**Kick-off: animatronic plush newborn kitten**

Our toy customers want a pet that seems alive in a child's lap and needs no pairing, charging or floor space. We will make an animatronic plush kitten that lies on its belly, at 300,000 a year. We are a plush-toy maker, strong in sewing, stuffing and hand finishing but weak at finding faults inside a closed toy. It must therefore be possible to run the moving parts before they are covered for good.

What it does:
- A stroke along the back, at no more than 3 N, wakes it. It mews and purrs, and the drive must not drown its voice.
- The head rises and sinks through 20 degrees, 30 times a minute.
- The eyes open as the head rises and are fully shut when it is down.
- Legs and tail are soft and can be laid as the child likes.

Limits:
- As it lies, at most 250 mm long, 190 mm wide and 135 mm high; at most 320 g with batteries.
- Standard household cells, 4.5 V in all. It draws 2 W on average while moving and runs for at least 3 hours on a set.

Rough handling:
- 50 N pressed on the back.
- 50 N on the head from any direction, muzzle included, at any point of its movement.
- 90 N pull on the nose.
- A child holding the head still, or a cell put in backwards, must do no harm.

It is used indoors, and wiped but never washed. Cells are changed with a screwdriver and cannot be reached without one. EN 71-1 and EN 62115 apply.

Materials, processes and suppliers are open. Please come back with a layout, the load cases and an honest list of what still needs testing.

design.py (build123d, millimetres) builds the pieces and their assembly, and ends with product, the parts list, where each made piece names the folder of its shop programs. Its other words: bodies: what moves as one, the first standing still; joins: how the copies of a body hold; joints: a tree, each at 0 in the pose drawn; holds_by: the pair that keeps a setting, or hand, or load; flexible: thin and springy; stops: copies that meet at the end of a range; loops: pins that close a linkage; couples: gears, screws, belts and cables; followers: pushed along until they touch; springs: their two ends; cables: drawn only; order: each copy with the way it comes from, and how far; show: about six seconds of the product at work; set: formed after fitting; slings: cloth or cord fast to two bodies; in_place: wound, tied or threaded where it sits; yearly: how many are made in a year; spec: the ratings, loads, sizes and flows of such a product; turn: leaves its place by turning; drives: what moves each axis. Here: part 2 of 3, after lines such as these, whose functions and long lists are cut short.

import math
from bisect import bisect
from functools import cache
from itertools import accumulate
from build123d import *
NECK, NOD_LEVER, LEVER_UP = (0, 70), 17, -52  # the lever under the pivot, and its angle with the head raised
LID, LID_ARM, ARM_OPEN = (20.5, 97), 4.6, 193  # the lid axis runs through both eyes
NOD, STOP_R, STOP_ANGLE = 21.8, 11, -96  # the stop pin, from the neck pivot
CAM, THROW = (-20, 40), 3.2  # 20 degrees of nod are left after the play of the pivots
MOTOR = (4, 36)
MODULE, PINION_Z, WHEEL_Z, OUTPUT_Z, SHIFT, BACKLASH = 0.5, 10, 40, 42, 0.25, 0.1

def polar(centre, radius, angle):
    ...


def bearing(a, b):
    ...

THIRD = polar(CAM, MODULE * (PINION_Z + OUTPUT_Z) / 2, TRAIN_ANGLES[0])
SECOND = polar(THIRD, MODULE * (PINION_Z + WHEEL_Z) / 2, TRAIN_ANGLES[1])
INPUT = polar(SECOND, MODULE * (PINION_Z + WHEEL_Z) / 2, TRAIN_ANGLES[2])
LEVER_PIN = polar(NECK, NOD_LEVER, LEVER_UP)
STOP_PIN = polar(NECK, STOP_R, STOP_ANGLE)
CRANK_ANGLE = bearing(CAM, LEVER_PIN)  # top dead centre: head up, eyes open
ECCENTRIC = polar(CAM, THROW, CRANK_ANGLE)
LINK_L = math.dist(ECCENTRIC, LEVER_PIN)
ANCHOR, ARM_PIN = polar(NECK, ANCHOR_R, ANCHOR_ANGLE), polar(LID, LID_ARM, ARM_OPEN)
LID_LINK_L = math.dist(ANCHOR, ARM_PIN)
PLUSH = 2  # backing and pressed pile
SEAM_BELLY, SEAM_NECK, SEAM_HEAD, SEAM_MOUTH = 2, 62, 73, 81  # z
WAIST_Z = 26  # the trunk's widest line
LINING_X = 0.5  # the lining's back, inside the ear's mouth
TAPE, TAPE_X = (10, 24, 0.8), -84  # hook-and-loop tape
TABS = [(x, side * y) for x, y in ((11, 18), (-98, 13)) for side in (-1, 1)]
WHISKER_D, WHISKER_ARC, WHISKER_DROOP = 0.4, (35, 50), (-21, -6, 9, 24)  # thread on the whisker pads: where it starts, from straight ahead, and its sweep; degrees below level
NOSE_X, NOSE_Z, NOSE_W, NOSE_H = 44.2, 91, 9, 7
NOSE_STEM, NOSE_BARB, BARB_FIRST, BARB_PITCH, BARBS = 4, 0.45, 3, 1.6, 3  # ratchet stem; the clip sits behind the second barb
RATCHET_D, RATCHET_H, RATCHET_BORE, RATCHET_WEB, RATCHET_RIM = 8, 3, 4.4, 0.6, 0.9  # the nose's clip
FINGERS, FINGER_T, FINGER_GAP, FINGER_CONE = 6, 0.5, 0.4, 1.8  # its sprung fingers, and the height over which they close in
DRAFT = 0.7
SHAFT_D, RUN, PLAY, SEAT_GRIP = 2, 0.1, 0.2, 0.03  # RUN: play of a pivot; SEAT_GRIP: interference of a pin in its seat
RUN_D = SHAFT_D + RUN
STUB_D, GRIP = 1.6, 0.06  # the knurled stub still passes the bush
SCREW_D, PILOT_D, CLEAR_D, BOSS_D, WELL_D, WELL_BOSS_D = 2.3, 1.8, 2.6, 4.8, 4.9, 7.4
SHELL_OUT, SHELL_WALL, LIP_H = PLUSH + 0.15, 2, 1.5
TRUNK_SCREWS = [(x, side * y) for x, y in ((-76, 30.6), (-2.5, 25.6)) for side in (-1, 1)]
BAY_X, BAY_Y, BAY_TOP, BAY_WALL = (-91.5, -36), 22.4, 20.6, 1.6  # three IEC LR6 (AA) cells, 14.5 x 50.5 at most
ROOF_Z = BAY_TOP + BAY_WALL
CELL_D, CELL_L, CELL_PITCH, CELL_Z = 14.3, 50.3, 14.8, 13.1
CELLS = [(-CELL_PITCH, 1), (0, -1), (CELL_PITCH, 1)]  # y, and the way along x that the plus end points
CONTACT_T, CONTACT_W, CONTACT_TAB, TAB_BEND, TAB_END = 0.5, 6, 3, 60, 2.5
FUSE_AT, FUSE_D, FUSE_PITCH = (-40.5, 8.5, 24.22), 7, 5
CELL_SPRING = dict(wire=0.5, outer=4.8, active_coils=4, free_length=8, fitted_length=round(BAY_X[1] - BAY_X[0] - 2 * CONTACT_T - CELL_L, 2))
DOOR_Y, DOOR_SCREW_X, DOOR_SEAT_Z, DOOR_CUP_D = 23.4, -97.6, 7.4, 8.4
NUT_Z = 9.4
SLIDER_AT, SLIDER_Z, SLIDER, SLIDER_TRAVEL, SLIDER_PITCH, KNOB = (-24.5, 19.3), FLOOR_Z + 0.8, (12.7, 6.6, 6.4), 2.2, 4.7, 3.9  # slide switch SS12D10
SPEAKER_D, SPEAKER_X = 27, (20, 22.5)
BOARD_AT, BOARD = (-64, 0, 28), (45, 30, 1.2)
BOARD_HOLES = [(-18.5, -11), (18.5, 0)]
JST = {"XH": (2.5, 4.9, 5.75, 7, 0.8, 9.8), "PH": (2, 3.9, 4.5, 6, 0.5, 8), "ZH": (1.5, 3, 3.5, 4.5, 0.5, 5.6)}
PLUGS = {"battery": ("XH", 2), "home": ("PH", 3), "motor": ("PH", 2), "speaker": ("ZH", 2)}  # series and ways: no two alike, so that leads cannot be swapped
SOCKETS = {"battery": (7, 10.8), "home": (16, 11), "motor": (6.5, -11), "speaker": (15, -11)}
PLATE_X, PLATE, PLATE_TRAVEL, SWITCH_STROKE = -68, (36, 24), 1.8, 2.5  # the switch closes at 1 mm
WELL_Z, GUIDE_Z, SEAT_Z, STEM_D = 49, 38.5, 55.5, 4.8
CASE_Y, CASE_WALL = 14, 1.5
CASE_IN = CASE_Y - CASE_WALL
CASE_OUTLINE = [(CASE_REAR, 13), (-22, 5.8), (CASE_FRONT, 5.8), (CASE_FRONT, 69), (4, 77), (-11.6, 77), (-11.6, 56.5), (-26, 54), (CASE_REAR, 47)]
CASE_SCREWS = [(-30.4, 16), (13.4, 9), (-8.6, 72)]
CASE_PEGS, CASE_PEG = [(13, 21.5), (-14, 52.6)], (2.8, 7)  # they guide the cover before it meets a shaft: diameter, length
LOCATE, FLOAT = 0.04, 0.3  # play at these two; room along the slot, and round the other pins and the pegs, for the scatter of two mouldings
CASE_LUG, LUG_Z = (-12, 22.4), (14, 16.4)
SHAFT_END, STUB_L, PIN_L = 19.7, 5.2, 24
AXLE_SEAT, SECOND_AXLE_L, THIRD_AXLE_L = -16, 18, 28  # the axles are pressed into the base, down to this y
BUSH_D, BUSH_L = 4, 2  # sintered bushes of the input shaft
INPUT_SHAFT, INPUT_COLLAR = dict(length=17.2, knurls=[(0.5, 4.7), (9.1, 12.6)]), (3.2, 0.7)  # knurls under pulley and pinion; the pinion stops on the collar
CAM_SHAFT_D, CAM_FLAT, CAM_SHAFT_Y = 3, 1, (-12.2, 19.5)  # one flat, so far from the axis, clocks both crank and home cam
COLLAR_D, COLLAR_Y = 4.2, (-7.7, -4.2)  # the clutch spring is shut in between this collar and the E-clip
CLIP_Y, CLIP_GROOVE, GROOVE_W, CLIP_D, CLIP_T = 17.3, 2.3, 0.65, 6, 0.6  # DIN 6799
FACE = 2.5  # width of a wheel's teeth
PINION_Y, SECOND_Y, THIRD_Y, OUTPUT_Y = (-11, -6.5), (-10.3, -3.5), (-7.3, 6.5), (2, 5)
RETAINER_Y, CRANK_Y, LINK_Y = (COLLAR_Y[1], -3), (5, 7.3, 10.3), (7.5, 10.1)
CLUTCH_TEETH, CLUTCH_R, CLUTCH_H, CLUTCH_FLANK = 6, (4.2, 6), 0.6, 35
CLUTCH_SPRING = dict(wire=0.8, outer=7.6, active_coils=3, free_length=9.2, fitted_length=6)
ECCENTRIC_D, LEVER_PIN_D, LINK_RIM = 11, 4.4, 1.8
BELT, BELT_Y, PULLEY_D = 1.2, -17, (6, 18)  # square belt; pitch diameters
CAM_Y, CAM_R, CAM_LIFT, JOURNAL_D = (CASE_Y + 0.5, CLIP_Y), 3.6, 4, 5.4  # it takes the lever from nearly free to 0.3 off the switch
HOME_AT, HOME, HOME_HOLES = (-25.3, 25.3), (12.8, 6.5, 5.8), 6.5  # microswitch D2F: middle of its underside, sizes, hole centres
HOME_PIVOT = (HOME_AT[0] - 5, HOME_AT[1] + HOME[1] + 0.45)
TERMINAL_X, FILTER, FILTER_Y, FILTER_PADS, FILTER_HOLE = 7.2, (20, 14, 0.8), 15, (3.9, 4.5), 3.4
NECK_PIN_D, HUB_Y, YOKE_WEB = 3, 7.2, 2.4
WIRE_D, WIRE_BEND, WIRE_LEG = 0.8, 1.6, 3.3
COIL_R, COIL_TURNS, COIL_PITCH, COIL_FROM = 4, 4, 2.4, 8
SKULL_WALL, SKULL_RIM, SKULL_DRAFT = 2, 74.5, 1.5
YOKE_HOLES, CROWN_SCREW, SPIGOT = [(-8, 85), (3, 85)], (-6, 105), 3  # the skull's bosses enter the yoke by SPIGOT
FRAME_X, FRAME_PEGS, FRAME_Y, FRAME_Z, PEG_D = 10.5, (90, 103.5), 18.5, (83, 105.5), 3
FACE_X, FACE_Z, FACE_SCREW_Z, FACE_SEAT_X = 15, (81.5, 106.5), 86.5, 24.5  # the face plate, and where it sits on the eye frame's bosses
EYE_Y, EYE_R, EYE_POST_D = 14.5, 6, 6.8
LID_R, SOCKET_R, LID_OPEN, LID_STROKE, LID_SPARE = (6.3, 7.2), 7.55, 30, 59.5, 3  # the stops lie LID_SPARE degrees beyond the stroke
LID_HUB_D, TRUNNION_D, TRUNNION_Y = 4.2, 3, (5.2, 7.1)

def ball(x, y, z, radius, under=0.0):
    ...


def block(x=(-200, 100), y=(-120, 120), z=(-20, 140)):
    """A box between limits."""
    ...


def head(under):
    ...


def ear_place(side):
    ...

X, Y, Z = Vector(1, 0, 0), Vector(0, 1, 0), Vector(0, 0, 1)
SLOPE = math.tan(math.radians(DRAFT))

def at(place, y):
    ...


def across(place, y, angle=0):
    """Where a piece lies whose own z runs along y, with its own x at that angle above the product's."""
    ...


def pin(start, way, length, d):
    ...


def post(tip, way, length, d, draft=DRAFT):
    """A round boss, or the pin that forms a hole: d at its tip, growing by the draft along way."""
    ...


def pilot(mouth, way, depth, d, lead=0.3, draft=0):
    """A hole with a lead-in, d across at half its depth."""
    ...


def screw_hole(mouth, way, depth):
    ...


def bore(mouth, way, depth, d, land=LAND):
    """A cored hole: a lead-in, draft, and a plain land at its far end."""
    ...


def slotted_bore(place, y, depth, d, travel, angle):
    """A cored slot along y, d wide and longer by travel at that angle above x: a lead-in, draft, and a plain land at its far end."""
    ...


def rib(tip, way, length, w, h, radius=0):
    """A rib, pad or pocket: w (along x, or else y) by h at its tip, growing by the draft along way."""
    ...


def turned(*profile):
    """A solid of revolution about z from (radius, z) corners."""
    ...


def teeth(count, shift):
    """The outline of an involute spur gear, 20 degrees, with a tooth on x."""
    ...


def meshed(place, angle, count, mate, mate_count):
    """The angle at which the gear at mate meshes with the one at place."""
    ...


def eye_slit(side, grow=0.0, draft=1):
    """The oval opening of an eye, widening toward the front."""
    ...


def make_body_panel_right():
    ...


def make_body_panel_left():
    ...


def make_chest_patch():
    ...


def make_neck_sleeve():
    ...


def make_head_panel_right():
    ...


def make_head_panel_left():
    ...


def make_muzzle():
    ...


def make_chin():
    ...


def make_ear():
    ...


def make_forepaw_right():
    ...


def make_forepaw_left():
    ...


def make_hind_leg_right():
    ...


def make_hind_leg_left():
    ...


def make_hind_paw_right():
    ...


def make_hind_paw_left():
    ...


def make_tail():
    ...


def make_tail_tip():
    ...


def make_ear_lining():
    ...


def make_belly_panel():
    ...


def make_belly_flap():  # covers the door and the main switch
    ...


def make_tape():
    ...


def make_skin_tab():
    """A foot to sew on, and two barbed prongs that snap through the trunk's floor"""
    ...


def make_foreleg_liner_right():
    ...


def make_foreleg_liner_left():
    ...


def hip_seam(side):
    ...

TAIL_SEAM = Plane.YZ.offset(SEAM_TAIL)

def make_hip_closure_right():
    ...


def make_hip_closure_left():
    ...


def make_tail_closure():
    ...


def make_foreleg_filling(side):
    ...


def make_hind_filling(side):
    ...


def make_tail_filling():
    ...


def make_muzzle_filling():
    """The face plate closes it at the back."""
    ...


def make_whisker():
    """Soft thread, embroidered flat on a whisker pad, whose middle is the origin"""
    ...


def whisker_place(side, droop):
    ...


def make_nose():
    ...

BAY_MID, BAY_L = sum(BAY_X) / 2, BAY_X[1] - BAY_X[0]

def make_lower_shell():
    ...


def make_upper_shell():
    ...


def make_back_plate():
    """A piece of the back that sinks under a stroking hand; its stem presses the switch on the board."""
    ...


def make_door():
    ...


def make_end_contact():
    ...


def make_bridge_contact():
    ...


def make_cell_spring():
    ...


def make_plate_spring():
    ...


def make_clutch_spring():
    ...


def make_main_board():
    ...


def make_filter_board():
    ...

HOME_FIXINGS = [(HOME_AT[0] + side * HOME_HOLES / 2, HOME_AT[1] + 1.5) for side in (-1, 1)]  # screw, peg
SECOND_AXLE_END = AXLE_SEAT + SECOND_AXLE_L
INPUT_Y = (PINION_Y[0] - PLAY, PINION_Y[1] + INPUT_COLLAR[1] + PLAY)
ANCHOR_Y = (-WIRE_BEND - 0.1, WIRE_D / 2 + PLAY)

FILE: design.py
# Bushes: place, and for the base and the cover: the y where it ends, outside diameter, bore, the y of the bore's floor
BUSHES = [
    (INPUT, (INPUT_Y[0], BUSH_D + 2.6, None, None), (INPUT_Y[1], BUSH_D + 2.6, None, None)),
    (SECOND, (SECOND_Y[0] - PLAY, 5, SHAFT_D - SEAT_GRIP, AXLE_SEAT), (SECOND_Y[1] + PLAY, 5, SHAFT_D + FLOAT, SECOND_AXLE_END + 0.5)),
    (THIRD, (SECOND_Y[0] - 2 * PLAY, 5, SHAFT_D - SEAT_GRIP, AXLE_SEAT), (THIRD_Y[1] + PLAY, 4.4, SHAFT_D + LOCATE, CASE_IN)),
    (CAM, (COLLAR_Y[0] - PLAY, 6.4, CAM_SHAFT_D + RUN, -CASE_IN), (CRANK_Y[2] + PLAY, JOURNAL_D + 3.6, JOURNAL_D + RUN, CASE_Y)),
    (NECK, (-HUB_Y - PLAY, 7, NECK_PIN_D - SEAT_GRIP, -PIN_L / 2), (HUB_Y + PLAY, 7, NECK_PIN_D + LOCATE, CASE_IN)),
    (STOP_PIN, (-HUB_Y - PLAY, 6.2, NECK_PIN_D - SEAT_GRIP, -PIN_L / 2), (HUB_Y + PLAY, 6.2, NECK_PIN_D + FLOAT, CASE_IN)),
    (ANCHOR, (ANCHOR_Y[0], 3.6, WIRE_D + RUN, ANCHOR_Y[0] - WIRE_LEG - 0.3), (ANCHOR_Y[1], 3.6, None, None))]


def case_outline(inset):
    with BuildSketch(Plane.XZ) as outline:
        Polygon(*CASE_OUTLINE, align=None)
        fillet(outline.vertices(), 4)
        if inset:
            offset(amount=-inset)
    return outline.sketch.face()


def case_holes(side):
    """What passes through a half's floor, or is cored from outside."""
    face, way = side * CASE_Y, -side * Y
    if side < 0:
        return [pin(at(MOTOR, face), way, CASE_WALL, 6.3), pin(at(INPUT, face), way, CASE_Y + INPUT_Y[0] - BUSH_L, 2.6),
                *(post(at(place, -8), -Y, CASE_Y - 8, 2.4) for place in CASE_SCREWS), *(post(at(place, -2), -Y, CASE_Y - 2, 2.2) for place in CASE_PEGS)]
    window = block((MOTOR[0] - TERMINAL_X - 1, MOTOR[0] + TERMINAL_X + 1), (CASE_IN, CASE_Y), (MOTOR[1] - 1.5, MOTOR[1] + 1.5))
    return [pin(at(MOTOR, face), way, CASE_WALL, 10.1).fuse(window), pilot(at(CAM, face), way, CASE_WALL, JOURNAL_D + RUN),
            pilot(at(HOME_FIXINGS[0], face), way, 7, 1.6), *(post(at(place, 0), Y, CASE_Y, CLEAR_D - 0.1) for place in CASE_SCREWS),
            *(post(at(place, 0.5), Y, CASE_Y - 0.5, CASE_PEG[0] + FLOAT) for place in CASE_PEGS),
            post(at(INPUT, INPUT_Y[1] + BUSH_L), Y, CASE_Y - INPUT_Y[1] - BUSH_L, 3.1), post(at(SECOND, SECOND_AXLE_END + 2), Y, CASE_Y - SECOND_AXLE_END - 2, 2.6)]


def yoke_slot(side):
    """Where the yoke and the lid link leave the case."""
    return block((-6, 20), (0, side * (HUB_Y + PLAY)), (66, 80))


def case_half(side):
    out = side * Y
    with BuildPart() as half:
        extrude(case_outline(0), CASE_Y, dir=out, taper=DRAFT)
        extrude(case_outline(CASE_WALL), CASE_IN, dir=out, taper=DRAFT, mode=Mode.SUBTRACT)
        add(yoke_slot(side), mode=Mode.SUBTRACT)
        for place, *halves in BUSHES:
            end, d, inside, floor = halves[side > 0]
            add(post(at(place, end), out, CASE_IN + 0.5 - side * end, d))
            if floor == AXLE_SEAT:
                add(post(at(place, floor - CASE_WALL), Y, -floor - CASE_IN + 0.5, d))
            if side > 0 and place == NECK:
                add(slotted_bore(place, end, floor - end, inside, FLOAT, bearing(THIRD, NECK)), mode=Mode.SUBTRACT)
            elif inside:
                add(bore(at(place, end), out, side * (floor - end), inside), mode=Mode.SUBTRACT)
        for place in CASE_PEGS:
            d, length = CASE_PEG
            add(post(at(place, 0), out, CASE_IN + 0.5, d + 2.2))
            if side < 0:
                add(turned((0, 0), (d / 2, 0), (d / 2 - 0.08, length - 1), (d / 2 - 0.6, length), (0, length)).moved(across(place, 0)))
            else:
                add(pilot(at(place, 0), out, 0.5, d + FLOAT), mode=Mode.SUBTRACT)
        add(pilot(at(INPUT, INPUT_Y[side > 0]), out, BUSH_L, BUSH_D - 0.06), mode=Mode.SUBTRACT)
        for place in CASE_SCREWS:
            add(post(at(place, 0), out, CASE_IN + 0.5, BOSS_D))
        for z in (-8.3, 8.3):  # the motor's flats lie between two ribs
            add(rib(at((MOTOR[0] + 2, MOTOR[1] + z), side * (CASE_IN - 3)), out, 3.5, 8, 1.2))
        # the foot, slotted for its screw
        add(rib(at((CASE_LUG[0], sum(LUG_Z) / 2), side * (CASE_LUG[1] + 2.6)), -out, CASE_LUG[1] + 3 - CASE_Y, 8, LUG_Z[1] - LUG_Z[0] - 0.06))
        with BuildSketch(Plane((CASE_LUG[0], side * (CASE_LUG[1] + 2), LUG_Z[0] - 1))):
            SlotCenterToCenter(4, CLEAR_D, rotation=90)
        extrude(amount=4, mode=Mode.SUBTRACT)
        if side < 0:
            add([screw_hole(at(place, 0), out, 6.6) for place in CASE_SCREWS], mode=Mode.SUBTRACT)
            add(rib(at((MOTOR[0] - 1, MOTOR[1] + 5.8), -CASE_Y - 6), Y, 6.5, 14, 1.2))  # keeps the speaker's leads off the belt
        else:
            toe = Vector(CASE_LUG[0] - 3.2, CASE_LUG[1] + 1.5, LUG_Z[1] - 0.2)  # a gusset on the foot
            add(rib(toe + Z * 2.5, -Y, toe.Y - CASE_Y + 0.5, 1.2, 6).split(Plane(toe, z_dir=(0, 1, 2)), keep=Keep.BOTTOM))
            add(post(at(HOME_FIXINGS[0], CASE_Y - 7), out, 6, BOSS_D))
            add(pin(at(HOME_FIXINGS[1], CASE_Y), out, 2.8, 1.9))
            add(rib((SLIDER_AT[0] + 1, SLIDER_AT[1] - 1, SLIDER_Z + SLIDER[2] + 1.2), -Y, SLIDER_AT[1] - CASE_Y - 0.5, 8, 2))  # holds the main switch down
            add(block((MOTOR[0] - 10.3, MOTOR[0] + 10.3), (CASE_IN, CASE_IN + PLAY), (MOTOR[1] - 7.6, MOTOR[1] + 7.6)), mode=Mode.SUBTRACT)  # the motor's end float
        add(case_holes(side), mode=Mode.SUBTRACT)
    return half.part


def make_gearbox_base():
    return case_half(-1)


def make_gearbox_cover():
    return case_half(1)


def input_shaft_profile():
    r, stub, length = SHAFT_D / 2, STUB_D / 2, INPUT_SHAFT["length"]
    seat, (collar, thick) = SHAFT_END + PINION_Y[1], INPUT_COLLAR
    return [(0, 0), (stub - 0.2, 0), (stub, 0.2), (stub, STUB_L), (r, STUB_L + 0.1), (r, seat), (collar / 2, seat), (collar / 2, seat + thick), (r, seat + thick),
            (r, length - 0.3), (r - 0.3, length), (0, length)]


def cam_shaft_profile():
    """z is the product's y."""
    r, (start, end) = CAM_SHAFT_D / 2, CAM_SHAFT_Y
    return [(0, start), (r - 0.3, start), (r, start + 0.3), (r, COLLAR_Y[0]), *((COLLAR_D / 2, y) for y in COLLAR_Y), (r, COLLAR_Y[1]), (r, end - 0.3), (r - 0.3, end), (0, end)]


def keyed_bore(start, length, play):
    """A hole along z for the cam shaft's flat, which faces x."""
    flat = CAM_FLAT + play / 2
    with BuildPart() as hole:
        add(pilot((0, 0, start), Z, length, CAM_SHAFT_D + play))
        add(block((flat, 5), (-5, 5), (start, start + length)), mode=Mode.SUBTRACT)
    return hole.part


def make_input_shaft():
    with BuildPart() as shaft:
        add(turned(*input_shaft_profile()))
    return shaft.part


def make_cam_shaft():
    """The crank stops where the flat ends. At dead centre the clutch cannot slip: 50 N on the muzzle then puts up to 148 N in the link and 215 MPa in this shaft, with the head down."""
    with BuildPart() as shaft:
        add(turned(*cam_shaft_profile()))
        add(block((CAM_FLAT, 5), (-5, 5), (CRANK_Y[0], CAM_SHAFT_Y[1])), mode=Mode.SUBTRACT)
        with Locations((0, 0, CLIP_Y)):
            add(make_washer(CLIP_GROOVE, CLIP_D, GROOVE_W), mode=Mode.SUBTRACT)
    return shaft.part


def pulley(pitch_d, shaft_d):
    """z = 0 is the middle of the groove."""
    bottom, rim, half = (pitch_d - BELT) / 2, pitch_d / 2 + 0.7, BELT / 2 + 0.1
    with BuildPart() as wheel:
        add(turned((0, -2.5), (2.2, -2.5), (2.2, -half - 1), (rim, -half - 1), (rim, -half - 0.15), (bottom, -half),
                   (bottom, half), (rim, half + 0.15), (rim, half + 1), (2.2, half + 1), (2.2, 2.5), (0, 2.5)))
        for way in (-1, 1) if bottom > 5 else ():  # dished to a web
            add(turned((2.2, way * 2), (2.3, way * 0.7), (bottom - 1.4, way * 0.7), (bottom - 1.3, way * 2)), mode=Mode.SUBTRACT)
        add(pilot((0, 0, 2.5), -Z, 5, shaft_d - GRIP, 0.2), mode=Mode.SUBTRACT)
    return wheel.part


def make_motor_pulley():
    return pulley(PULLEY_D[0], SHAFT_D)


def make_large_pulley():
    return pulley(PULLEY_D[1], STUB_D)


def make_belt():
    """Stretched by 8 % over both pulleys."""
    span, (small, large) = math.dist(MOTOR, INPUT), PULLEY_D
    wrap = math.degrees(math.acos((large - small) / 2 / span))
    with BuildPart() as belt:
        with BuildSketch():
            for grow, mode in ((BELT / 2, Mode.ADD), (-BELT / 2, Mode.SUBTRACT)):
                with BuildLine():
                    a = ThreePointArc(*(polar((0, 0), large / 2 + grow, k) for k in (wrap, 180, -wrap)))
                    b = ThreePointArc(*(polar((span, 0), small / 2 + grow, k) for k in (wrap, 0, -wrap)))
                    Line(a @ 0, b @ 0)
                    Line(a @ 1, b @ 1)
                make_face(mode=mode)
        extrude(amount=BELT / 2, both=True)
    return belt.part


def make_pinion():
    length = PINION_Y[1] - PINION_Y[0]
    with BuildPart() as pinion:
        extrude(teeth(PINION_Z, SHIFT), length, dir=Z)
        add(pilot((0, 0, length), -Z, length, SHAFT_D - GRIP, 0.2), mode=Mode.SUBTRACT)
    return pinion.part


def compound_gear(length, sleeve, hub):
    """A wheel at z = 0 and a pinion above it, on a sleeve if it has far to reach; a hub below."""
    with BuildPart() as gear:
        extrude(teeth(WHEEL_Z, -SHIFT), FACE, dir=Z)
        add(turned((4.2, FACE), (4.3, FACE - 1), (7.6, FACE - 1), (7.7, FACE)), mode=Mode.SUBTRACT)
        if sleeve:
            add(post((0, 0, FACE + sleeve), -Z, sleeve, 6.3))
        extrude(teeth(PINION_Z, SHIFT).translate((0, 0, FACE + sleeve)), length - FACE - sleeve, dir=Z)
        if hub:
            add(post((0, 0, -hub), Z, hub, 3.7))
        add(pin((0, 0, -hub), Z, length + hub, RUN_D) if hub else pilot((0, 0, length), -Z, length, RUN_D, 0.15), mode=Mode.SUBTRACT)
    return gear.part


def make_second_gear():
    return compound_gear(SECOND_Y[1] - SECOND_Y[0], 0, 0)


def make_third_gear():
    """Its long bore is drilled after moulding: draft would let it tilt out of mesh."""
    return compound_gear(THIRD_Y[1] - THIRD_Y[0], OUTPUT_Y[0] - 1.5 - THIRD_Y[0] - FACE, THIRD_Y[0] - SECOND_Y[0] + PLAY)


def clutch_teeth(z, gap=0.0):
    """Radial ridges with sloping flanks."""
    top, high = 0.3 + gap, CLUTCH_H + 2 * gap
    foot = top + CLUTCH_H / math.tan(math.radians(CLUTCH_FLANK))
    crest = foot - high / math.tan(math.radians(CLUTCH_FLANK))
    with BuildPart() as ridge:
        with BuildSketch(Plane.YZ.offset(CLUTCH_R[0] - 4 * gap)):
            Polygon((-foot, z), (foot, z), (crest, z + high), (-crest, z + high), align=None)
        extrude(amount=CLUTCH_R[1] - CLUTCH_R[0] + 8 * gap)
    return [ridge.part.rotate(Axis.Z, 360 * k / CLUTCH_TEETH) for k in range(CLUTCH_TEETH)]


def make_output_gear():
    width = OUTPUT_Y[1] - OUTPUT_Y[0]
    seat = RETAINER_Y[1] + CLUTCH_SPRING["fitted_length"] - OUTPUT_Y[0]
    with BuildPart() as gear:
        extrude(teeth(OUTPUT_Z, -SHIFT), width, dir=Z)
        add(turned((0, 0), (8.1, 0), (8, seat), (0, seat)), mode=Mode.SUBTRACT)
        add(post((0, 0, -1.8), Z, 1.8 + seat, 5.5))
        add(clutch_teeth(width))
        add(pilot((0, 0, -1.8), Z, 6, CAM_SHAFT_D + RUN), mode=Mode.SUBTRACT)
    return gear.part


def make_crank():
    """The clutch's driven face, and the eccentric that nods the head."""
    flange, top = CRANK_Y[1] - CRANK_Y[0], CRANK_Y[2] - CRANK_Y[0]
    with BuildPart() as crank:
        with BuildSketch():
            Circle(CLUTCH_R[1] + 1.2)
            with Locations((THROW, 0)):
                Circle(ECCENTRIC_D / 2 + 0.8)
        extrude(amount=flange)
        add(pin((THROW, 0, flange), Z, top - flange, ECCENTRIC_D))
        add([post((THROW + 1.5, 0, flange - 0.3), Z, 4, 4.2), *clutch_teeth(0, 0.02), keyed_bore(0, top, -SEAT_GRIP)], mode=Mode.SUBTRACT)
    return crank.part


def make_retainer():
    seat = RETAINER_Y[1] - RETAINER_Y[0]
    with BuildPart() as cup:
        add(turned((0, 0), (4.3, 0), (4.3, seat), (2.85, seat), (2.7, seat + 1.4), (0, seat + 1.4)))
        add(pilot((0, 0, 0), Z, seat + 1.4, CAM_SHAFT_D + RUN), mode=Mode.SUBTRACT)
    return cup.part


def make_home_cam():
    """Its hub reaches in to the crank, and is the cam shaft's journal in the cover. The lobe points up with the head."""
    nose, hub, top = 3, CAM_Y[0] - CRANK_Y[2], CAM_Y[1] - CAM_Y[0]
    flank = math.degrees(math.acos((CAM_R - nose) / (CAM_R + CAM_LIFT - nose)))
    with BuildPart() as cam:
        with BuildSketch():
            with BuildLine():
                a = ThreePointArc(*(polar((0, 0), CAM_R, k) for k in (flank, 180, -flank)))
                b = ThreePointArc(*(polar((CAM_R + CAM_LIFT - nose, 0), nose, k) for k in (flank, 0, -flank)))
                Line(a @ 0, b @ 0)
                Line(a @ 1, b @ 1)
            make_face()
        extrude(amount=top)
        add(turned((0, -hub), (JOURNAL_D / 2 - 0.3, -hub), (JOURNAL_D / 2, 0.3 - hub), (JOURNAL_D / 2, 0), (0, 0)))
        add(keyed_bore(-hub, hub + top, -SEAT_GRIP).rotate(Axis.Z, 90 - CRANK_ANGLE), mode=Mode.SUBTRACT)
    return cam.part


def make_neck_link():
    with BuildPart() as link:
        with BuildSketch():
            Circle(ECCENTRIC_D / 2 + LINK_RIM)
            with Locations((LINK_L / 2, 0)):
                Rectangle(LINK_L, 4.6)
            with Locations((LINK_L, 0)):
                Circle(LEVER_PIN_D / 2 + LINK_RIM)
        extrude(amount=LINK_Y[1] - LINK_Y[0])
        add([pilot((x, 0, 0), Z, LINK_Y[1] - LINK_Y[0], d) for x, d in ((0, ECCENTRIC_D + PLAY), (LINK_L, LEVER_PIN_D + RUN))], mode=Mode.SUBTRACT)
    return link.part


# Corners (x, z, radius) of the yoke, and of the pockets that leave it a web with flanges
YOKE_OUTLINE = [(-12.4, 89.4, 4), (-12.4, 81, 4), (-4.5, 77.5, 2), (-4.5, 66, 6), (-6, 54.5, 4), (18.4, 52.2, 3.7), (4.4, 70.5, 4), (4.4, 78, 3), (7.4, 81.5, 3), (7.4, 89.4, 4)]
YOKE_POCKETS = [[(-2.5, 73.6, 1), (2.4, 73.6, 1), (2.4, 80.4, 1), (-1.3, 82.4, 1), (-1.3, 87.4, 1), (-3.7, 87.4, 1), (-3.7, 82.4, 1), (-5.4, 80.4, 0.6), (-2.5, 78.8, 1)],
                [(-2.5, 66.4, 0.8), (-2.8, 62.8, 0.8), (4, 63.6, 2), (7.4, 59.2, 0.7), (9.8, 60.1, 0.7), (4.7, 66.8, 1)],
                [(2.6, 55.4, 0.5), (7.6, 54.9, 0.8), (7.2, 58.2, 0.7), (5.5, 56.7, 2)]]


def yoke_face(corners, y):
    with BuildSketch(Plane.XZ.offset(-y)) as face:
        Polygon(*[c[:2] for c in corners], align=None)
        for x, z, radius in corners:
            fillet(face.vertices().sort_by_distance((x, z, 0))[0], radius)
    return face.sketch.face()


def make_yoke():
    """A web between deep flanges, as wide as the case allows: the skull sits on it above the pivot, and the link runs close beside its lever below.
    Its slot meets the stop pin 1.5 degrees beyond each end of the nod."""
    swing = CenterArc(NECK, STOP_R, STOP_ANGLE, NOD)
    with BuildPart() as yoke:
        for side in (-1, 1):
            extrude(yoke_face(YOKE_OUTLINE, 0), HUB_Y, dir=side * Y, taper=DRAFT)
        for side in (-1, 1):
            for pocket in YOKE_POCKETS:
                extrude(yoke_face(pocket, side * HUB_Y), HUB_Y - YOKE_WEB / 2, dir=-side * Y, taper=DRAFT, mode=Mode.SUBTRACT)
            with BuildSketch(Plane.XZ.offset(-side * HUB_Y)):
                SlotArc(swing, NECK_PIN_D + 0.6 + 2 * HUB_Y * SLOPE)
            extrude(amount=HUB_Y, dir=-side * Y, taper=DRAFT, mode=Mode.SUBTRACT)
            add([bore(at(place, side * HUB_Y), -side * Y, HUB_Y, BOSS_D, 1) for place in YOKE_HOLES], mode=Mode.SUBTRACT)
        r, length = LEVER_PIN_D / 2, CASE_IN - 0.3 - HUB_Y
        add(turned((0, 0), (r + 0.3, 0), (r, 0.3), (r, length - 2), (r - 0.4, length), (0, length)).moved(across(LEVER_PIN, HUB_Y)))
        add([post(at(LEVER_PIN, HUB_Y - 2.5), -Y, 2 * HUB_Y, 3), pilot(at(NECK, -HUB_Y), Y, 2 * HUB_Y, NECK_PIN_D + RUN)], mode=Mode.SUBTRACT)
    return yoke.part


COIL_ENTRY_R = (COIL_R ** 2 - WIRE_BEND ** 2) / (2 * COIL_R)  # the bend that leads from the link's axis out onto its coil
COIL_ENTRY = math.degrees(math.atan2(COIL_ENTRY_R, WIRE_BEND))
COIL_ANGLE = 360 * COIL_TURNS - 2 * COIL_ENTRY
COIL_L = COIL_PITCH * COIL_ANGLE / 360


def make_lid_link():
    """Spring wire along x, with an open coil about that axis; both legs point to -z."""
    r, leg = WIRE_BEND, -WIRE_BEND - WIRE_LEG
    down, aside = polar((0, 0), COIL_R, COIL_ENTRY)
    coil = Plane((COIL_FROM, 0, 0), x_dir=(0, aside, -down), z_dir=X) * Helix(COIL_PITCH, COIL_L, COIL_R)
    with BuildPart() as link:
        with BuildLine():
            add(coil)
            for end, x, way, joint in ((0, COIL_FROM, 1, 0), (LID_LINK_L, COIL_FROM + COIL_L, -1, 1)):
                FilletPolyline((end, 0, leg), (end, 0, 0), (x - way * r, 0, 0), radius=r)
                TangentArc((x - way * r, 0, 0), (x, 0, -r), tangent=way * X)
                Spline((x, 0, -r), (x - way * 0.05, way * COIL_ENTRY_R, -r - COIL_ENTRY_R), coil @ joint, tangents=(-Z, way * (coil % joint)))
        with BuildSketch(Plane.XY.offset(leg)):
            Circle(WIRE_D / 2)
        sweep()
    return link.part


# ================================================================ head
def under_rim(side):
    """All that lies below a skull half's neck opening, which leans by 3 degrees for the mould."""
    return block((-60, 60), (-60, 60), (-40, 0)).moved(Location((0, 0, SKULL_RIM), (3 * side, 0, 0)))


def face_window(side, gap=0.0):
    """The face plate's opening in a skull half: it widens toward the nose and toward the middle."""
    back, low, high, flare = FACE_X + gap, FACE_Z[0] + gap, FACE_Z[1] - gap, 1
    with BuildSketch(Plane.XZ) as window:
        Polygon((back, low + 3), (back + 3, low), (60, low - flare), (60, high + flare), (back + 3, high), (back, high - 3), align=None)
    return Solid.extrude_taper(window.sketch.face(), Y * side * 45, 1)


def skull_seats():
    """Each screw's place, and how far from the middle the halves bear."""
    return [*((place, HUB_Y) for place in YOKE_HOLES), (CROWN_SCREW, 0)]


def skull_well(seat):
    """The y on which a skull screw's head bears."""
    return max(seat, 1.2) + 2


def spigot(length):
    return turned((0, 0), (BOSS_D / 2 + length * SLOPE, 0), (BOSS_D / 2, length - 0.4), (BOSS_D / 2 - 0.4, length), (0, length))

def skull_half(side):
    """Two spigots locate each half on the yoke, and a third joins the halves at the crown"""
    out, wall = side * Y, head(SHELL_OUT + 0.6)
    with BuildPart() as skull:
        add(head(SHELL_OUT) & block(y=(0, side * 120)), clean=False)
        add(head(SHELL_OUT + SKULL_WALL), mode=Mode.SUBTRACT, clean=False)
        add(rib((at(YOKE_HOLES[0], 0) + at(YOKE_HOLES[1], 0)) / 2 + out * (HUB_Y + 0.5), out, 40, 6, 1.1) & wall, clean=False)  # ties the two bosses
        for place, y in skull_seats():
            reach = SPIGOT if y else 1.2 * -side  # how far the boss's end stands beyond its seat
            add(post(at(place, side * y), out, 40, WELL_BOSS_D if side > 0 else BOSS_D + 1.6, SKULL_DRAFT) & wall, clean=False)
            if reach > 0:
                add(spigot(reach).moved(Location(Plane(at(place, side * y), z_dir=-out))), clean=False)
            else:
                add(pilot(at(place, 0), out, 0.1 - reach, BOSS_D + RUN), mode=Mode.SUBTRACT, clean=False)
            if side > 0:
                add([post(at(place, skull_well(y)), out, 40, WELL_D, SKULL_DRAFT), post(at(place, y - SPIGOT), out, 8, CLEAR_D - 0.1)], mode=Mode.SUBTRACT, clean=False)
            else:
                add([screw_hole(at(place, reach - y), out, 7.4), post(at(place, reach - y - 9), out, 30, 3, SKULL_DRAFT)], mode=Mode.SUBTRACT, clean=False)
        for z in FRAME_PEGS:  # the right half grips the frame's pegs, the left one slips over them
            mouth = Vector(FRAME_X, side * (FRAME_Y + 0.05), z)
            add(post(mouth, out, 30, PEG_D + 2.4, SKULL_DRAFT) & wall, clean=False)
            add(bore(mouth, out, 4.2, PEG_D + RUN) if side > 0 else pilot(mouth, out, 4.2, PEG_D - SEAT_GRIP), mode=Mode.SUBTRACT, clean=False)
            add(post(mouth + out * 5.8, out, 30, 3, SKULL_DRAFT), mode=Mode.SUBTRACT, clean=False)
        add([under_rim(side), face_window(side)], mode=Mode.SUBTRACT, clean=False)
    return skull.part


def make_skull_right():
    return skull_half(-1)


def make_skull_left():
    return skull_half(1)


FACE_SCREWS = [Vector(FACE_SEAT_X, side * EYE_Y, FACE_SCREW_Z) for side in (-1, 1)]
FACE_FLOOR = 1.7


def make_eye_frame():
    """Posts for the eyes, forks for the lids' trunnions and bosses for the face plate"""
    (low, top), reach = FRAME_Z, LID[0] + 2.3 - FRAME_X
    with BuildPart() as frame:
        with BuildSketch(Plane.YZ.offset(FRAME_X)):
            with Locations((0, (low + top) / 2)):
                RectangleRounded(2 * FRAME_Y, top - low, 0.5)
            with Locations((0, low)):
                RectangleRounded(19, 17, 2, mode=Mode.SUBTRACT)  # passes the lid link's coil
        extrude(amount=1, both=True)
        for side in (-1, 1):
            for z in FRAME_PEGS:
                add(turned((0, -2), (PEG_D / 2, -2), (PEG_D / 2, 3.6), (1.1, 4), (0, 4)).moved(Location(Plane((FRAME_X, side * FRAME_Y, z), z_dir=side * Y))))
            add(post(at(LID, side * EYE_Y) + X * 2.5, -X, LID[0] + 2.5 - FRAME_X, EYE_POST_D))
            add(post(at(LID, side * EYE_Y) + X * 1.1, -X, 16, EYE_POST_D - 2.8), mode=Mode.SUBTRACT)
            add(rib(at(LID, side * sum(TRUNNION_Y) / 2) + X * 2.3, -X, reach, 1.6, TRUNNION_D + 4))
        with BuildSketch(Plane.XZ):
            with Locations(LID):
                r = (TRUNNION_D + RUN) / 2
                Circle(r)
                Polygon((0, -r), (1.7, -r), (2.3, -r - 0.5), (2.3, r + 0.5), (1.7, r), (0, r), align=None)
        extrude(amount=TRUNNION_Y[1] + 0.5, both=True, mode=Mode.SUBTRACT)
        for seat in FACE_SCREWS:
            add(post(seat, -X, FACE_SEAT_X - FRAME_X, BOSS_D))
            add([screw_hole(seat, -X, 7), post(seat - X * 8.4, -X, 8, 2.4)], mode=Mode.SUBTRACT)
    return frame.part


LID_STOP_Z = LID[1] + LID_R[1] * math.sin(math.radians(LID_OPEN - LID_STROKE - LID_SPARE))


def face_outline():
    return face_window(-1, RUN).fuse(face_window(1, RUN))


def eye_socket(side):
    return ball(LID[0], side * EYE_Y, LID[1], SOCKET_R) & block(z=(LID_STOP_Z, 140))


def make_face_plate():
    """It fills the skull's window. The plush is glued to it round two eye sockets, in which the lids run free"""
    wall, link_y = head(SHELL_OUT + 0.6), ANCHOR_Y[1] + 0.15
    with BuildPart() as face:
        add(head(SHELL_OUT) & face_outline(), clean=False)
        add(head(SHELL_OUT + SKULL_WALL), mode=Mode.SUBTRACT, clean=False)
        for side in (-1, 1):
            add(eye_slit(side, 1.2) & wall, clean=False)  # the rim
            add(rib((LID[0] + 4.9, side * EYE_Y, LID_STOP_Z - 1), X, 12, 1.4, 5) & wall, clean=False)  # stops the lid and backs the eye
            add(eye_slit(side), mode=Mode.SUBTRACT, clean=False)
            add(eye_socket(side), mode=Mode.SUBTRACT, clean=False)
        for seat in FACE_SCREWS:
            add(post(seat - X * 1.2, X, 15, WELL_BOSS_D) & wall, clean=False)
            add([pilot(seat - X * 1.2, X, 1.2, BOSS_D + RUN), pin(seat, X, FACE_FLOOR, CLEAR_D), post(seat + X * FACE_FLOOR, X, 12, WELL_D)], mode=Mode.SUBTRACT, clean=False)
        # A web shuts the lids' hub into its forks; its prong keeps the link's leg in the arm
        add(rib((LID[0] + LID_HUB_D / 2 + 0.05, link_y + 0.8, LID[1] - 2.2), X, 15, 1.4, 8.6) & wall, clean=False)
        add(rib((LID[0] - 7.3, link_y + 0.8, LID[1] - 4.4), X, 10, 1.15, 3.8), clean=False)
    return face.part


def make_eye():
    """It looks along z."""
    with BuildPart() as eye:
        Sphere(EYE_R, arc_size1=-30, align=None)
        add(bore((0, 0, -EYE_R / 2), Z, EYE_R / 2 + 2.5, EYE_POST_D + RUN, 0.5), mode=Mode.SUBTRACT)
    return eye.part


ARM_HOLE = polar((0, 0), LID_ARM, ARM_OPEN - LID_OPEN)


def behind_lids():
    """Beyond the lids' rear edges, which stop on the eyes' posts."""
    return block((-12, 0), (-30, 30), (-5, 12)).moved(Location((-2.8, 0, 0), (0, 3, 0)))


def link_hole():
    return pilot(at(ARM_HOLE, ANCHOR_Y[0]), -Y, WIRE_LEG, WIRE_D + RUN)


def make_lids():
    """Both lids on one hub; their edges lie on x."""
    hub, neck, end = LID_HUB_D / 2, TRUNNION_D / 2, EYE_Y - LID_R[0] - 0.1
    half = [(hub, TRUNNION_Y[0]), (neck, TRUNNION_Y[0]), (neck, TRUNNION_Y[1]), (hub, TRUNNION_Y[1]), (hub, end), (0, end)]
    with BuildPart() as lids:
        for side in (-1, 1):
            with Locations((0, side * EYE_Y, 0)):
                Sphere(LID_R[1], arc_size1=0, rotation=(0, 0, 180), align=None)
        add(behind_lids(), mode=Mode.SUBTRACT)
        add(turned(*((r, -y) for r, y in half[::-1]), *half).moved(across((0, 0), 0, 45)))
        for side in (-1, 1):
            add(ball(0, side * EYE_Y, 0, LID_R[0]), mode=Mode.SUBTRACT)
        add(rib((-3, ANCHOR_Y[0] - (WIRE_LEG - 0.1) / 2, 2.8), -Z, 2.8, 5.8, WIRE_LEG - 0.2))  # the arm
        add(link_hole(), mode=Mode.SUBTRACT)
    return lids.part


# ================================================================ bought parts
def make_tapping_screw(length, d=SCREW_D):
    with BuildPart() as screw:
        add(turned((0, -length), (0.1 * d, -length), (d / 2, 0.8 * d - length), (d / 2, 0), (0.95 * d, 0), (0.95 * d, 0.48 * d), (0.64 * d, 0.83 * d), (0, 0.83 * d)))
        for w, h in ((d - 0.1, 0.5), (0.5, d - 0.1)):
            with Locations((0, 0, 0.83 * d)):
                Box(w, h, 2, mode=Mode.SUBTRACT)
    return screw.part


def make_door_screw():
    with BuildPart() as screw:
        add(turned((0, -6), (0.95, -6), (1.25, -5.7), (1.25, 0), (2.5, 0), (2.5, 0.94), (1.45, 2.1), (0, 2.1)))
        for w, h in ((2.5, 0.6), (0.6, 2.5)):
            with Locations((0, 0, 2.1)):
                Box(w, h, 2.4, mode=Mode.SUBTRACT)
    return screw.part


def make_nut():
    with BuildPart() as nut:
        with BuildSketch():
            RegularPolygon(2.5, 6, major_radius=False)
            Circle(1.25, mode=Mode.SUBTRACT)
        extrude(amount=2)
    return nut.part


def make_washer(bore, outside, thick):
    with BuildPart() as washer:
        add(turned((bore / 2, 0), (outside / 2, 0), (outside / 2, thick), (bore / 2, thick)))
    return washer.part


def make_nose_clip():
    """A cupped ratchet washer: the fingers of its slit cone spring over the stem's barbs and stand behind one. The slits run through its face, and bite into the plush."""
    lip, mouth, rim = NOSE_STEM / 2 - NOSE_BARB + 0.03, RATCHET_BORE / 2, RATCHET_D / 2
    root, skirt = RATCHET_H - RATCHET_WEB, rim - RATCHET_RIM
    with BuildPart() as clip:
        add(turned((lip, 0), (lip + FINGER_T, 0), (mouth + FINGER_T, FINGER_CONE), (mouth + FINGER_T, root), (skirt, root), (skirt, 0.8), (rim, 0.8),
                   (rim, RATCHET_H - 0.4), (rim - 0.4, RATCHET_H), (mouth, RATCHET_H), (mouth, FINGER_CONE)))
        with PolarLocations(0, FINGERS // 2, angular_range=180):
            Box(2 * skirt - FINGER_GAP, FINGER_GAP, 2 * RATCHET_H, mode=Mode.SUBTRACT)
    return clip.part


def make_e_clip():
    with BuildPart() as clip:
        with BuildSketch():
            Circle(CLIP_D / 2)
            Circle(CLIP_GROOVE / 2, mode=Mode.SUBTRACT)
            Rectangle(CLIP_D, 1.94, align=(Align.MIN, Align.CENTER), mode=Mode.SUBTRACT)
        extrude(amount=CLIP_T)
    return clip.part


def make_dowel(d, length):
    with BuildPart() as dowel:
        Cylinder(d / 2, length, align=(Align.CENTER, Align.CENTER, Align.MIN))
        chamfer(dowel.edges().filter_by(GeomType.CIRCLE), d / 10)
    return dowel.part


def make_cell():
    with BuildPart() as cell:
        add(turned((0, 0), (6.75, 0), (CELL_D / 2, 0.5), (CELL_D / 2, 48.6), (6.75, 49.1), (2.55, 49.1), (2.55, CELL_L), (0, CELL_L)))
    return cell.part


def make_motor():
    """130 can: 20.1 round, 15.1 across its flats, 25 long; the shaft, 38 long, points to +z."""
    with BuildPart() as can:
        with BuildSketch():
            Circle(10.05)
            Rectangle(21, 15.1, mode=Mode.INTERSECT)
        extrude(amount=-25)
        add([pin((0, 0, 0), Z, 1.7, 6.15), pin((0, 0, -27.3), Z, 2.3, 9.9)])
        add([block((x - 0.15, x + 0.15), (-0.75, 0.75), (-29.5, -25)) for x in (-TERMINAL_X, TERMINAL_X)])
        add(pin((0, 0, -28), Z, 32, SHAFT_D + 0.05), mode=Mode.SUBTRACT)
        add(pin((0, 0, -20.1), Z, 16.2, 12.6), mode=Mode.SUBTRACT)
    return can.part


def make_motor_rotor():
    with BuildPart() as rotor:
        add(turned((0, -28.5), (1, -28.5), (1, -20), (6, -20), (6, -4), (1, -4), (1, 9.3), (0.8, 9.5), (0, 9.5)))
    return rotor.part


def make_speaker():
    with BuildPart() as speaker:
        deep = SPEAKER_X[1] - SPEAKER_X[0]
        add(turned((0, -2.6), (7, -2.6), (7, -1), (10.5, 0), (SPEAKER_D / 2, 0), (SPEAKER_D / 2, deep), (12, deep), (4, deep - 1.5), (0, deep - 0.8)))
    return speaker.part


def make_cell_fuse():
    """A disc with two legs along y; the longer one is soldered to the plus contact's tab."""
    with BuildPart() as fuse:
        Cylinder(FUSE_D / 2, 3)
        fillet(fuse.edges().filter_by(GeomType.CIRCLE), 1)
        add([pin((side * FUSE_PITCH / 2, 0, 0), Y, length, 0.5) for side, length in ((1, 7.7), (-1, 6.5))])
    return fuse.part


def make_main_switch():
    with BuildPart() as switch:
        Box(*SLIDER, align=(Align.CENTER, Align.CENTER, Align.MIN))
        add([block((x - 0.6, x + 0.6), (-0.3, 0.3), (SLIDER[2], SLIDER[2] + 3.5)) for x in (-SLIDER_PITCH, 0, SLIDER_PITCH)])
        half = KNOB / 2 + 0.1
        add([block((-3.5 - SLIDER_TRAVEL / 2, 3.5 + SLIDER_TRAVEL / 2), (-2.65, 2.65), (0.5, 3.1)), block((-half - SLIDER_TRAVEL / 2, half + SLIDER_TRAVEL / 2), (-half, half), (0, 1))], mode=Mode.SUBTRACT)
    return switch.part


def make_main_switch_knob():
    with BuildPart() as knob:
        add([block((-3.5, 3.5), (-2.6, 2.6), (0.55, 3.05)), block((-KNOB / 2, KNOB / 2), (-KNOB / 2, KNOB / 2), (-4, 1))])
    return knob.part


PLUNGER_H = GUIDE_Z - 0.5 - 1.91 - BOARD_AT[2] - BOARD[2]  # the plunger reaches the screw under the back plate


def make_back_switch():
    with BuildPart() as switch:
        Box(8, 8, 4.2, align=(Align.CENTER, Align.CENTER, Align.MIN))
        add(turned((0, 0.5), (2.55, 0.5), (2.55, 1.1 + SWITCH_STROKE), (1.8, 1.1 + SWITCH_STROKE), (1.8, 4.2), (0, 4.2)), mode=Mode.SUBTRACT)
    return switch.part


def make_back_switch_plunger():
    with BuildPart() as plunger:
        add(turned((0, 0.6 + SWITCH_STROKE), (2.5, 0.6 + SWITCH_STROKE), (2.5, 1.1 + SWITCH_STROKE), (1.75, 1.1 + SWITCH_STROKE), (1.75, PLUNGER_H), (0, PLUNGER_H)))
    return plunger.part


def make_home_switch():
    """It stands on its own origin, with its side at y = 0."""
    length, high, wide = HOME
    pivot = (HOME_PIVOT[0] - HOME_AT[0], HOME_PIVOT[1] - HOME_AT[1])
    with BuildPart() as switch:
        add(block((-length / 2, length / 2), (0, wide), (0, high)))
        add([block((pivot[0] - 1.4, pivot[0] + 1.4), y, (high, pivot[1] + 1.2)) for y in ((0, 0.8), (wide - 0.8, wide))])
        add([block((x - 0.45, x + 0.45), (wide / 2 - 0.2, wide / 2 + 0.2), (-3.2, 0)) for x in (-5.08, 0, 5.08)])
        add([pin(at(pivot, 0), Y, wide, 1.1), *(pin((side * HOME_HOLES / 2, 0, 1.5), Y, wide, 2.1) for side in (-1, 1))], mode=Mode.SUBTRACT)
    return switch.part


def make_home_switch_lever():
    with BuildPart() as lever:
        add([block((0, HOME[0]), (-0.15, 0.15), (0.9, HOME[2] - 0.9)), pin((0, 0, 0.05), Z, HOME[2] - 0.1, 1)])
    return lever.part


def pin_x(series, ways, number):
    """Where a header's pin stands, from its middle."""
    return (number - (ways + 1) / 2) * JST[series][0]


def make_socket(series, ways):
    pitch, ends, width, high, wall, _ = JST[series]
    length = (ways - 1) * pitch + ends
    x, y = length / 2 - wall, width / 2 - wall
    with BuildPart() as socket:
        Box(length, width, high, align=(Align.CENTER, Align.CENTER, Align.MIN))
        add([block((-x, x), (-y, y), (1.5, high)), block((-0.6, 0.6), (0, width), (2.5, high))], mode=Mode.SUBTRACT)
    return socket.part


def make_plug(series, ways):
    pitch, ends, width, high, wall, top = JST[series]
    length = (ways - 1) * pitch + ends
    x, y = length / 2 - wall + 0.01, width / 2 - wall + 0.01
    with BuildPart() as plug:
        with Locations((0, 0, high)):
            Box(length - 0.1, width - 0.1, top - high, align=(Align.CENTER, Align.CENTER, Align.MIN))
        add([block((-x, x), (-y, y), (1.5, high)), block((-0.5, 0.5), (0, width / 2 - 0.05), (2.6, high))])
    return plug.part


# ================================================================ assembly
THIRD_ANGLE = meshed(CAM, CRANK_ANGLE, OUTPUT_Z, THIRD, PINION_Z)
SECOND_ANGLE = meshed(THIRD, THIRD_ANGLE, WHEEL_Z, SECOND, PINION_Z)
INPUT_ANGLE = meshed(SECOND, SECOND_ANGLE, WHEEL_Z, INPUT, PINION_Z)
HOME_ANGLE = bearing(HOME_PIVOT, CAM) - math.degrees(math.asin((CAM_R + 0.15) / math.dist(HOME_PIVOT, CAM)))  # the lever lies on the cam
BOARD_TOP = BOARD_AT[2] + BOARD[2]
SOCKET_AT = {name: Vector(BOARD_AT[0] + u, BOARD_AT[1] + v, BOARD_TOP) for name, (u, v) in SOCKETS.items()}
TAB_Z, PINS_Z = ROOF_Z + 1.7, SLIDER_Z + SLIDER[2] + 3  # where leads are soldered to the contacts and to the main switch


def upright(x, y, z, way=1):
    """Where a piece lies whose own z runs along x."""
    return Location(Plane((x, y, z), x_dir=Y * way, z_dir=X * way))


def spring_seat(y, way):
    return Vector(BAY_MID - way * (BAY_L / 2 - CONTACT_T), y, CELL_Z)


if __name__ == "__main__":
    ear, lining, tab, whisker, tape, eye = make_ear(), make_ear_lining(), make_skin_tab(), make_whisker(), make_tape(), make_eye()
    end_contact, bridge, cell, cell_spring = make_end_contact(), make_bridge_contact(), make_cell(), make_cell_spring()
    bush = make_washer(SHAFT_D + 0.04, BUSH_D, BUSH_L)
    screw6, screw8, screw20 = (make_tapping_screw(length) for length in (6, 8, 20))
    motor_place = Location(Plane(at(MOTOR, -CASE_IN), x_dir=X, z_dir=-Y))
    assembly = Compound(children=[
        Location() * make_lower_shell(),  # Lower shell-1
        Location() * make_upper_shell(),  # Upper shell-1
        *[Location((x, y, WAIST_Z - 2), (180, 0, 0)) * screw8 for x, y in TRUNK_SCREWS],  # Trunk screw
        Location() * make_door(),  # Battery door-1
        Location((DOOR_SCREW_X, 0, DOOR_SEAT_Z - 1.5), (180, 0, 0)) * make_door_screw(),  # Door screw-1
        Location((DOOR_SCREW_X, 0, DOOR_SEAT_Z)) * make_washer(2.5, 4.5, 0.4),  # Captive washer-1
        Location((DOOR_SCREW_X, 0, NUT_Z)) * make_nut(),  # Door nut-1
        upright(BAY_X[1], CELL_PITCH, CELL_Z, -1) * end_contact,  # End contact-1
        upright(BAY_X[0], -CELL_PITCH, CELL_Z) * end_contact,  # End contact-2
        upright(BAY_X[1], -CELL_PITCH / 2, CELL_Z, -1) * bridge,  # Bridge contact-1
        upright(BAY_X[0], CELL_PITCH / 2, CELL_Z) * bridge,  # Bridge contact-2
        *[upright(*spring_seat(y, way), way) * cell_spring for y, way in CELLS],  # Cell spring
        *[upright(*spring_seat(y, way) + X * way * CELL_SPRING["fitted_length"], way) * cell for y, way in CELLS],  # Cell
        Location(FUSE_AT) * make_cell_fuse(),  # Cell fuse-1
        Location((*SLIDER_AT, SLIDER_Z)) * make_main_switch(),  # Main switch-1
        Location((SLIDER_AT[0] - SLIDER_TRAVEL / 2, SLIDER_AT[1], SLIDER_Z)) * make_main_switch_knob(),  # Main switch knob-1
        upright(SPEAKER_X[0], 0, WAIST_Z) * make_speaker(),  # Speaker-1
        Location(BOARD_AT) * make_main_board(),  # Main board-1
        *[Location((BOARD_AT[0] + u, BOARD_AT[1] + v, BOARD_TOP)) * screw6 for u, v in BOARD_HOLES],  # Board screw
        Location(SOCKET_AT["motor"]) * make_socket(*PLUGS["motor"]),  # Socket-1
        Location(SOCKET_AT["battery"]) * make_socket(*PLUGS["battery"]),  # Socket XH2-1
        Location(SOCKET_AT["home"]) * make_socket(*PLUGS["home"]),  # Socket PH3-1
        Location(SOCKET_AT["speaker"]) * make_socket(*PLUGS["speaker"]),  # Socket ZH2-1
        Location(SOCKET_AT["motor"]) * make_plug(*PLUGS["motor"]),  # Plug-1
        Location(SOCKET_AT["battery"]) * make_plug(*PLUGS["battery"]),  # Plug XH2-1
        Location(SOCKET_AT["home"]) * make_plug(*PLUGS["home"]),  # Plug PH3-1
        Location(SOCKET_AT["speaker"]) * make_plug(*PLUGS["speaker"]),  # Plug ZH2-1
        Location((PLATE_X, 0, BOARD_TOP)) * make_back_switch(),  # Back switch-1
        Location((PLATE_X, 0, BOARD_TOP)) * make_back_switch_plunger(),  # Back switch plunger-1
        Location() * make_back_plate(),  # Back plate-1
        Location((PLATE_X, 0, WELL_Z)) * make_plate_spring(),  # Plate spring-1
        Location((PLATE_X, 0, GUIDE_Z - 0.5)) * make_washer(2.7, 6, 0.5),  # Plate washer-1
        Location((PLATE_X, 0, GUIDE_Z - 0.5), (180, 0, 0)) * screw6,  # Plate screw-1
        Location() * make_gearbox_base(),  # Gearbox base-1
        Location() * make_gearbox_cover(),  # Gearbox cover-1
        *[across(place, CASE_Y) * screw20 for place in CASE_SCREWS],  # Gearbox screw
        *[Location((CASE_LUG[0], side * CASE_LUG[1], LUG_Z[1])) * screw8 for side in (-1, 1)],  # Foot screw
        motor_place * make_motor(),  # Motor-1
        motor_place * make_motor_rotor(),  # Motor rotor-1
        across(MOTOR, FILTER_Y) * make_filter_board(),  # Filter board-1
        across(MOTOR, BELT_Y) * make_motor_pulley(),  # Motor pulley-1
        across(INPUT, BELT_Y) * make_large_pulley(),  # Large pulley-1
        across(INPUT, BELT_Y, bearing(INPUT, MOTOR)) * make_belt(),  # Belt-1
        *[across(INPUT, y) * bush for y in (INPUT_Y[0] - BUSH_L, INPUT_Y[1])],  # Bush
        across(INPUT, -SHAFT_END) * make_input_shaft(),  # Input shaft-1
        across(CAM, 0, CRANK_ANGLE) * make_cam_shaft(),  # Cam shaft-1
        across(SECOND, AXLE_SEAT) * make_dowel(SHAFT_D, SECOND_AXLE_L),  # Second axle-1
        across(THIRD, AXLE_SEAT) * make_dowel(SHAFT_D, THIRD_AXLE_L),  # Third axle-1
        across(INPUT, PINION_Y[0], INPUT_ANGLE) * make_pinion(),  # Pinion-1
        across(SECOND, SECOND_Y[0], SECOND_ANGLE) * make_second_gear(),  # Second gear-1
        across(THIRD, THIRD_Y[0], THIRD_ANGLE) * make_third_gear(),  # Third gear-1
        across(CAM, OUTPUT_Y[0], CRANK_ANGLE) * make_output_gear(),  # Output gear-1
        across(CAM, CRANK_Y[0], CRANK_ANGLE) * make_crank(),  # Crank-1
        across(CAM, RETAINER_Y[1]) * make_clutch_spring(),  # Clutch spring-1
        across(CAM, RETAINER_Y[0]) * make_retainer(),  # Spring retainer-1
        across(CAM, CAM_Y[0], 90) * make_home_cam(),  # Home cam-1
        across(CAM, CLIP_Y, CRANK_ANGLE) * make_e_clip(),  # Cam clip-1
        Location(at(HOME_AT, CASE_Y)) * make_home_switch(),  # Home switch-1
        across(HOME_PIVOT, CASE_Y, HOME_ANGLE) * make_home_switch_lever(),  # Home switch lever-1
        across(HOME_FIXINGS[0], CASE_Y + HOME[2]) * make_tapping_screw(12, 2),  # Switch screw-1
        across(ECCENTRIC, LINK_Y[0], CRANK_ANGLE) * make_neck_link(),  # Neck link-1
        Location() * make_yoke(),  # Neck yoke-1
        across(NECK, -PIN_L / 2) * make_dowel(NECK_PIN_D, PIN_L),  # Neck pin-1
        across(STOP_PIN, -PIN_L / 2) * make_dowel(NECK_PIN_D, PIN_L),  # Stop pin-1
        across(ANCHOR, 0, bearing(ANCHOR, ARM_PIN)) * make_lid_link(),  # Lid link-1
        Location() * make_skull_right(),  # Skull right-1
        Location() * make_skull_left(),  # Skull left-1
        *[across(place, skull_well(HUB_Y)) * screw20 for place in YOKE_HOLES],  # Yoke screw
        across(CROWN_SCREW, skull_well(0)) * screw8,  # Crown screw-1
        Location() * make_eye_frame(),  # Eye frame-1
        *[Location(at(LID, side * EYE_Y), (0, 90, 0)) * eye for side in (-1, 1)],  # Eye
        Location(at(LID, 0), (0, -LID_OPEN, 0)) * make_lids(),  # Eyelids-1
        Location() * make_face_plate(),  # Face plate-1
        *[upright(*seat + X * FACE_FLOOR) * screw8 for seat in FACE_SCREWS],  # Face screw
        Location() * make_body_panel_right(),  # Body panel right-1
        Location() * make_body_panel_left(),  # Body panel left-1
        Location() * make_chest_patch(),  # Chest patch-1
        Location() * make_belly_panel(),  # Belly panel-1
        Location() * make_belly_flap(),  # Belly flap-1
        Location((TAPE_X, 0, PLUSH)) * tape,  # Loop tape-1
        Location((TAPE_X, 0, PLUSH + TAPE[2])) * tape,  # Hook tape-1
        *[Location((x, y, SEAM_BELLY), (90, 0, 0)) * tab for x, y in TABS],  # Skin tab
        Location() * make_forepaw_right(),  # Forepaw right-1
        Location() * make_forepaw_left(),  # Forepaw left-1
        Location() * make_hind_leg_right(),  # Hind leg right-1
        Location() * make_hind_leg_left(),  # Hind leg left-1
        Location() * make_hind_paw_right(),  # Hind paw right-1
        Location() * make_hind_paw_left(),  # Hind paw left-1
        Location() * make_tail(),  # Tail-1
        Location() * make_tail_tip(),  # Tail tip-1
        Location() * make_foreleg_liner_right(),  # Foreleg liner right-1
        Location() * make_foreleg_liner_left(),  # Foreleg liner left-1
        Location(hip_seam(-1)) * make_hip_closure_right(),  # Hip closure right-1
        Location(hip_seam(1)) * make_hip_closure_left(),  # Hip closure left-1
        Location(TAIL_SEAM) * make_tail_closure(),  # Tail closure-1
        Location() * make_foreleg_filling(-1),  # Foreleg filling right-1
        Location() * make_foreleg_filling(1),  # Foreleg filling left-1
        Location() * make_hind_filling(-1),  # Hind filling right-1
        Location() * make_hind_filling(1),  # Hind filling left-1
        Location() * make_tail_filling(),  # Tail filling-1
        Location() * make_neck_sleeve(),  # Neck sleeve-1
        Location() * make_head_panel_right(),  # Head panel right-1
        Location() * make_head_panel_left(),  # Head panel left-1
        *[ear_place(side) * ear for side in (-1, 1)],  # Ear
        *[ear_place(side) * upright(LINING_X, 0, 0) * lining for side in (-1, 1)],  # Ear lining
        Location() * make_muzzle(),  # Muzzle-1
        Location() * make_chin(),  # Chin-1
        Location() * make_muzzle_filling(),  # Muzzle filling-1
        upright(NOSE_X, 0, NOSE_Z) * make_nose(),  # Nose-1
        upright(NOSE_X - BARB_FIRST - BARB_PITCH, 0, NOSE_Z) * make_nose_clip(),  # Nose clip-1
        *[whisker_place(side, droop) * whisker for side in (-1, 1) for droop in WHISKER_DROOP],  # Whisker
    ])

# ================================================================ product
GINGER, WHITE = "#dcb67c fabric", "#f4f2ee fabric"
SIDES = ("right", "left")
ALL_SOCKETS, ALL_PLUGS = ([f"{name}{kind}-1" for kind in ("", " XH2", " PH3", " ZH2")] for name in ("Socket", "Plug"))


def made(material, finish, *names):
    return {name: {"folder": name.lower().replace(" ", "_"), "material": material, "finish": finish} for name in names}


def unit(bought, *parts):
    return {name: {"bought": bought, "material": material, "finish": finish, "grams": grams} for name, material, finish, grams in parts}


def copies(name, count):
    return [f"{name}-{k + 1}" for k in range(count)]


def put(names, way, travel=40):
    return {"put": [names] if isinstance(names, str) else names, "from": way, "travel": travel}


def hinge(name, on, moves, place, **more):
    return {"name": name, "type": "hinge", "on": on, "moves": moves, "at": at(place, 0), "axis": Y, **more}


def lead(colour, *points):
    """A wire of 28 AWG through points in the trunk."""
    points = [Vector(p) for p in points]
    ways = [(points[min(k + 1, len(points) - 1)] - points[max(k - 1, 0)]).normalized() for k in range(len(points))]
    return {"d": 0.9, "finish": f"{colour} plastic", "through": [["trunk", p, w] for p, w in zip(points, ways)]}


def from_plug(name, pole):
    """Pole -1 leaves from pin 1, pole 1 from pin 2."""
    series, ways = PLUGS[name]
    top = SOCKET_AT[name] + X * pin_x(series, ways, 1 if pole < 0 else 2) + Z * JST[series][-1]
    return top, top + Z * 1.5


product = {
    "name": "Animatronic plush newborn kitten",
    "yearly": 300000,
    "pieces": {
        **made("fabric", GINGER, "Body panel right", "Body panel left", "Neck sleeve", "Head panel right", "Head panel left", "Ear", "Hind leg left", "Tail"),
        **made("fabric", WHITE, "Chest patch", "Belly panel", "Belly flap", "Muzzle", "Chin", "Forepaw right", "Forepaw left", "Hind leg right", "Hind paw right", "Hind paw left", "Tail tip"),
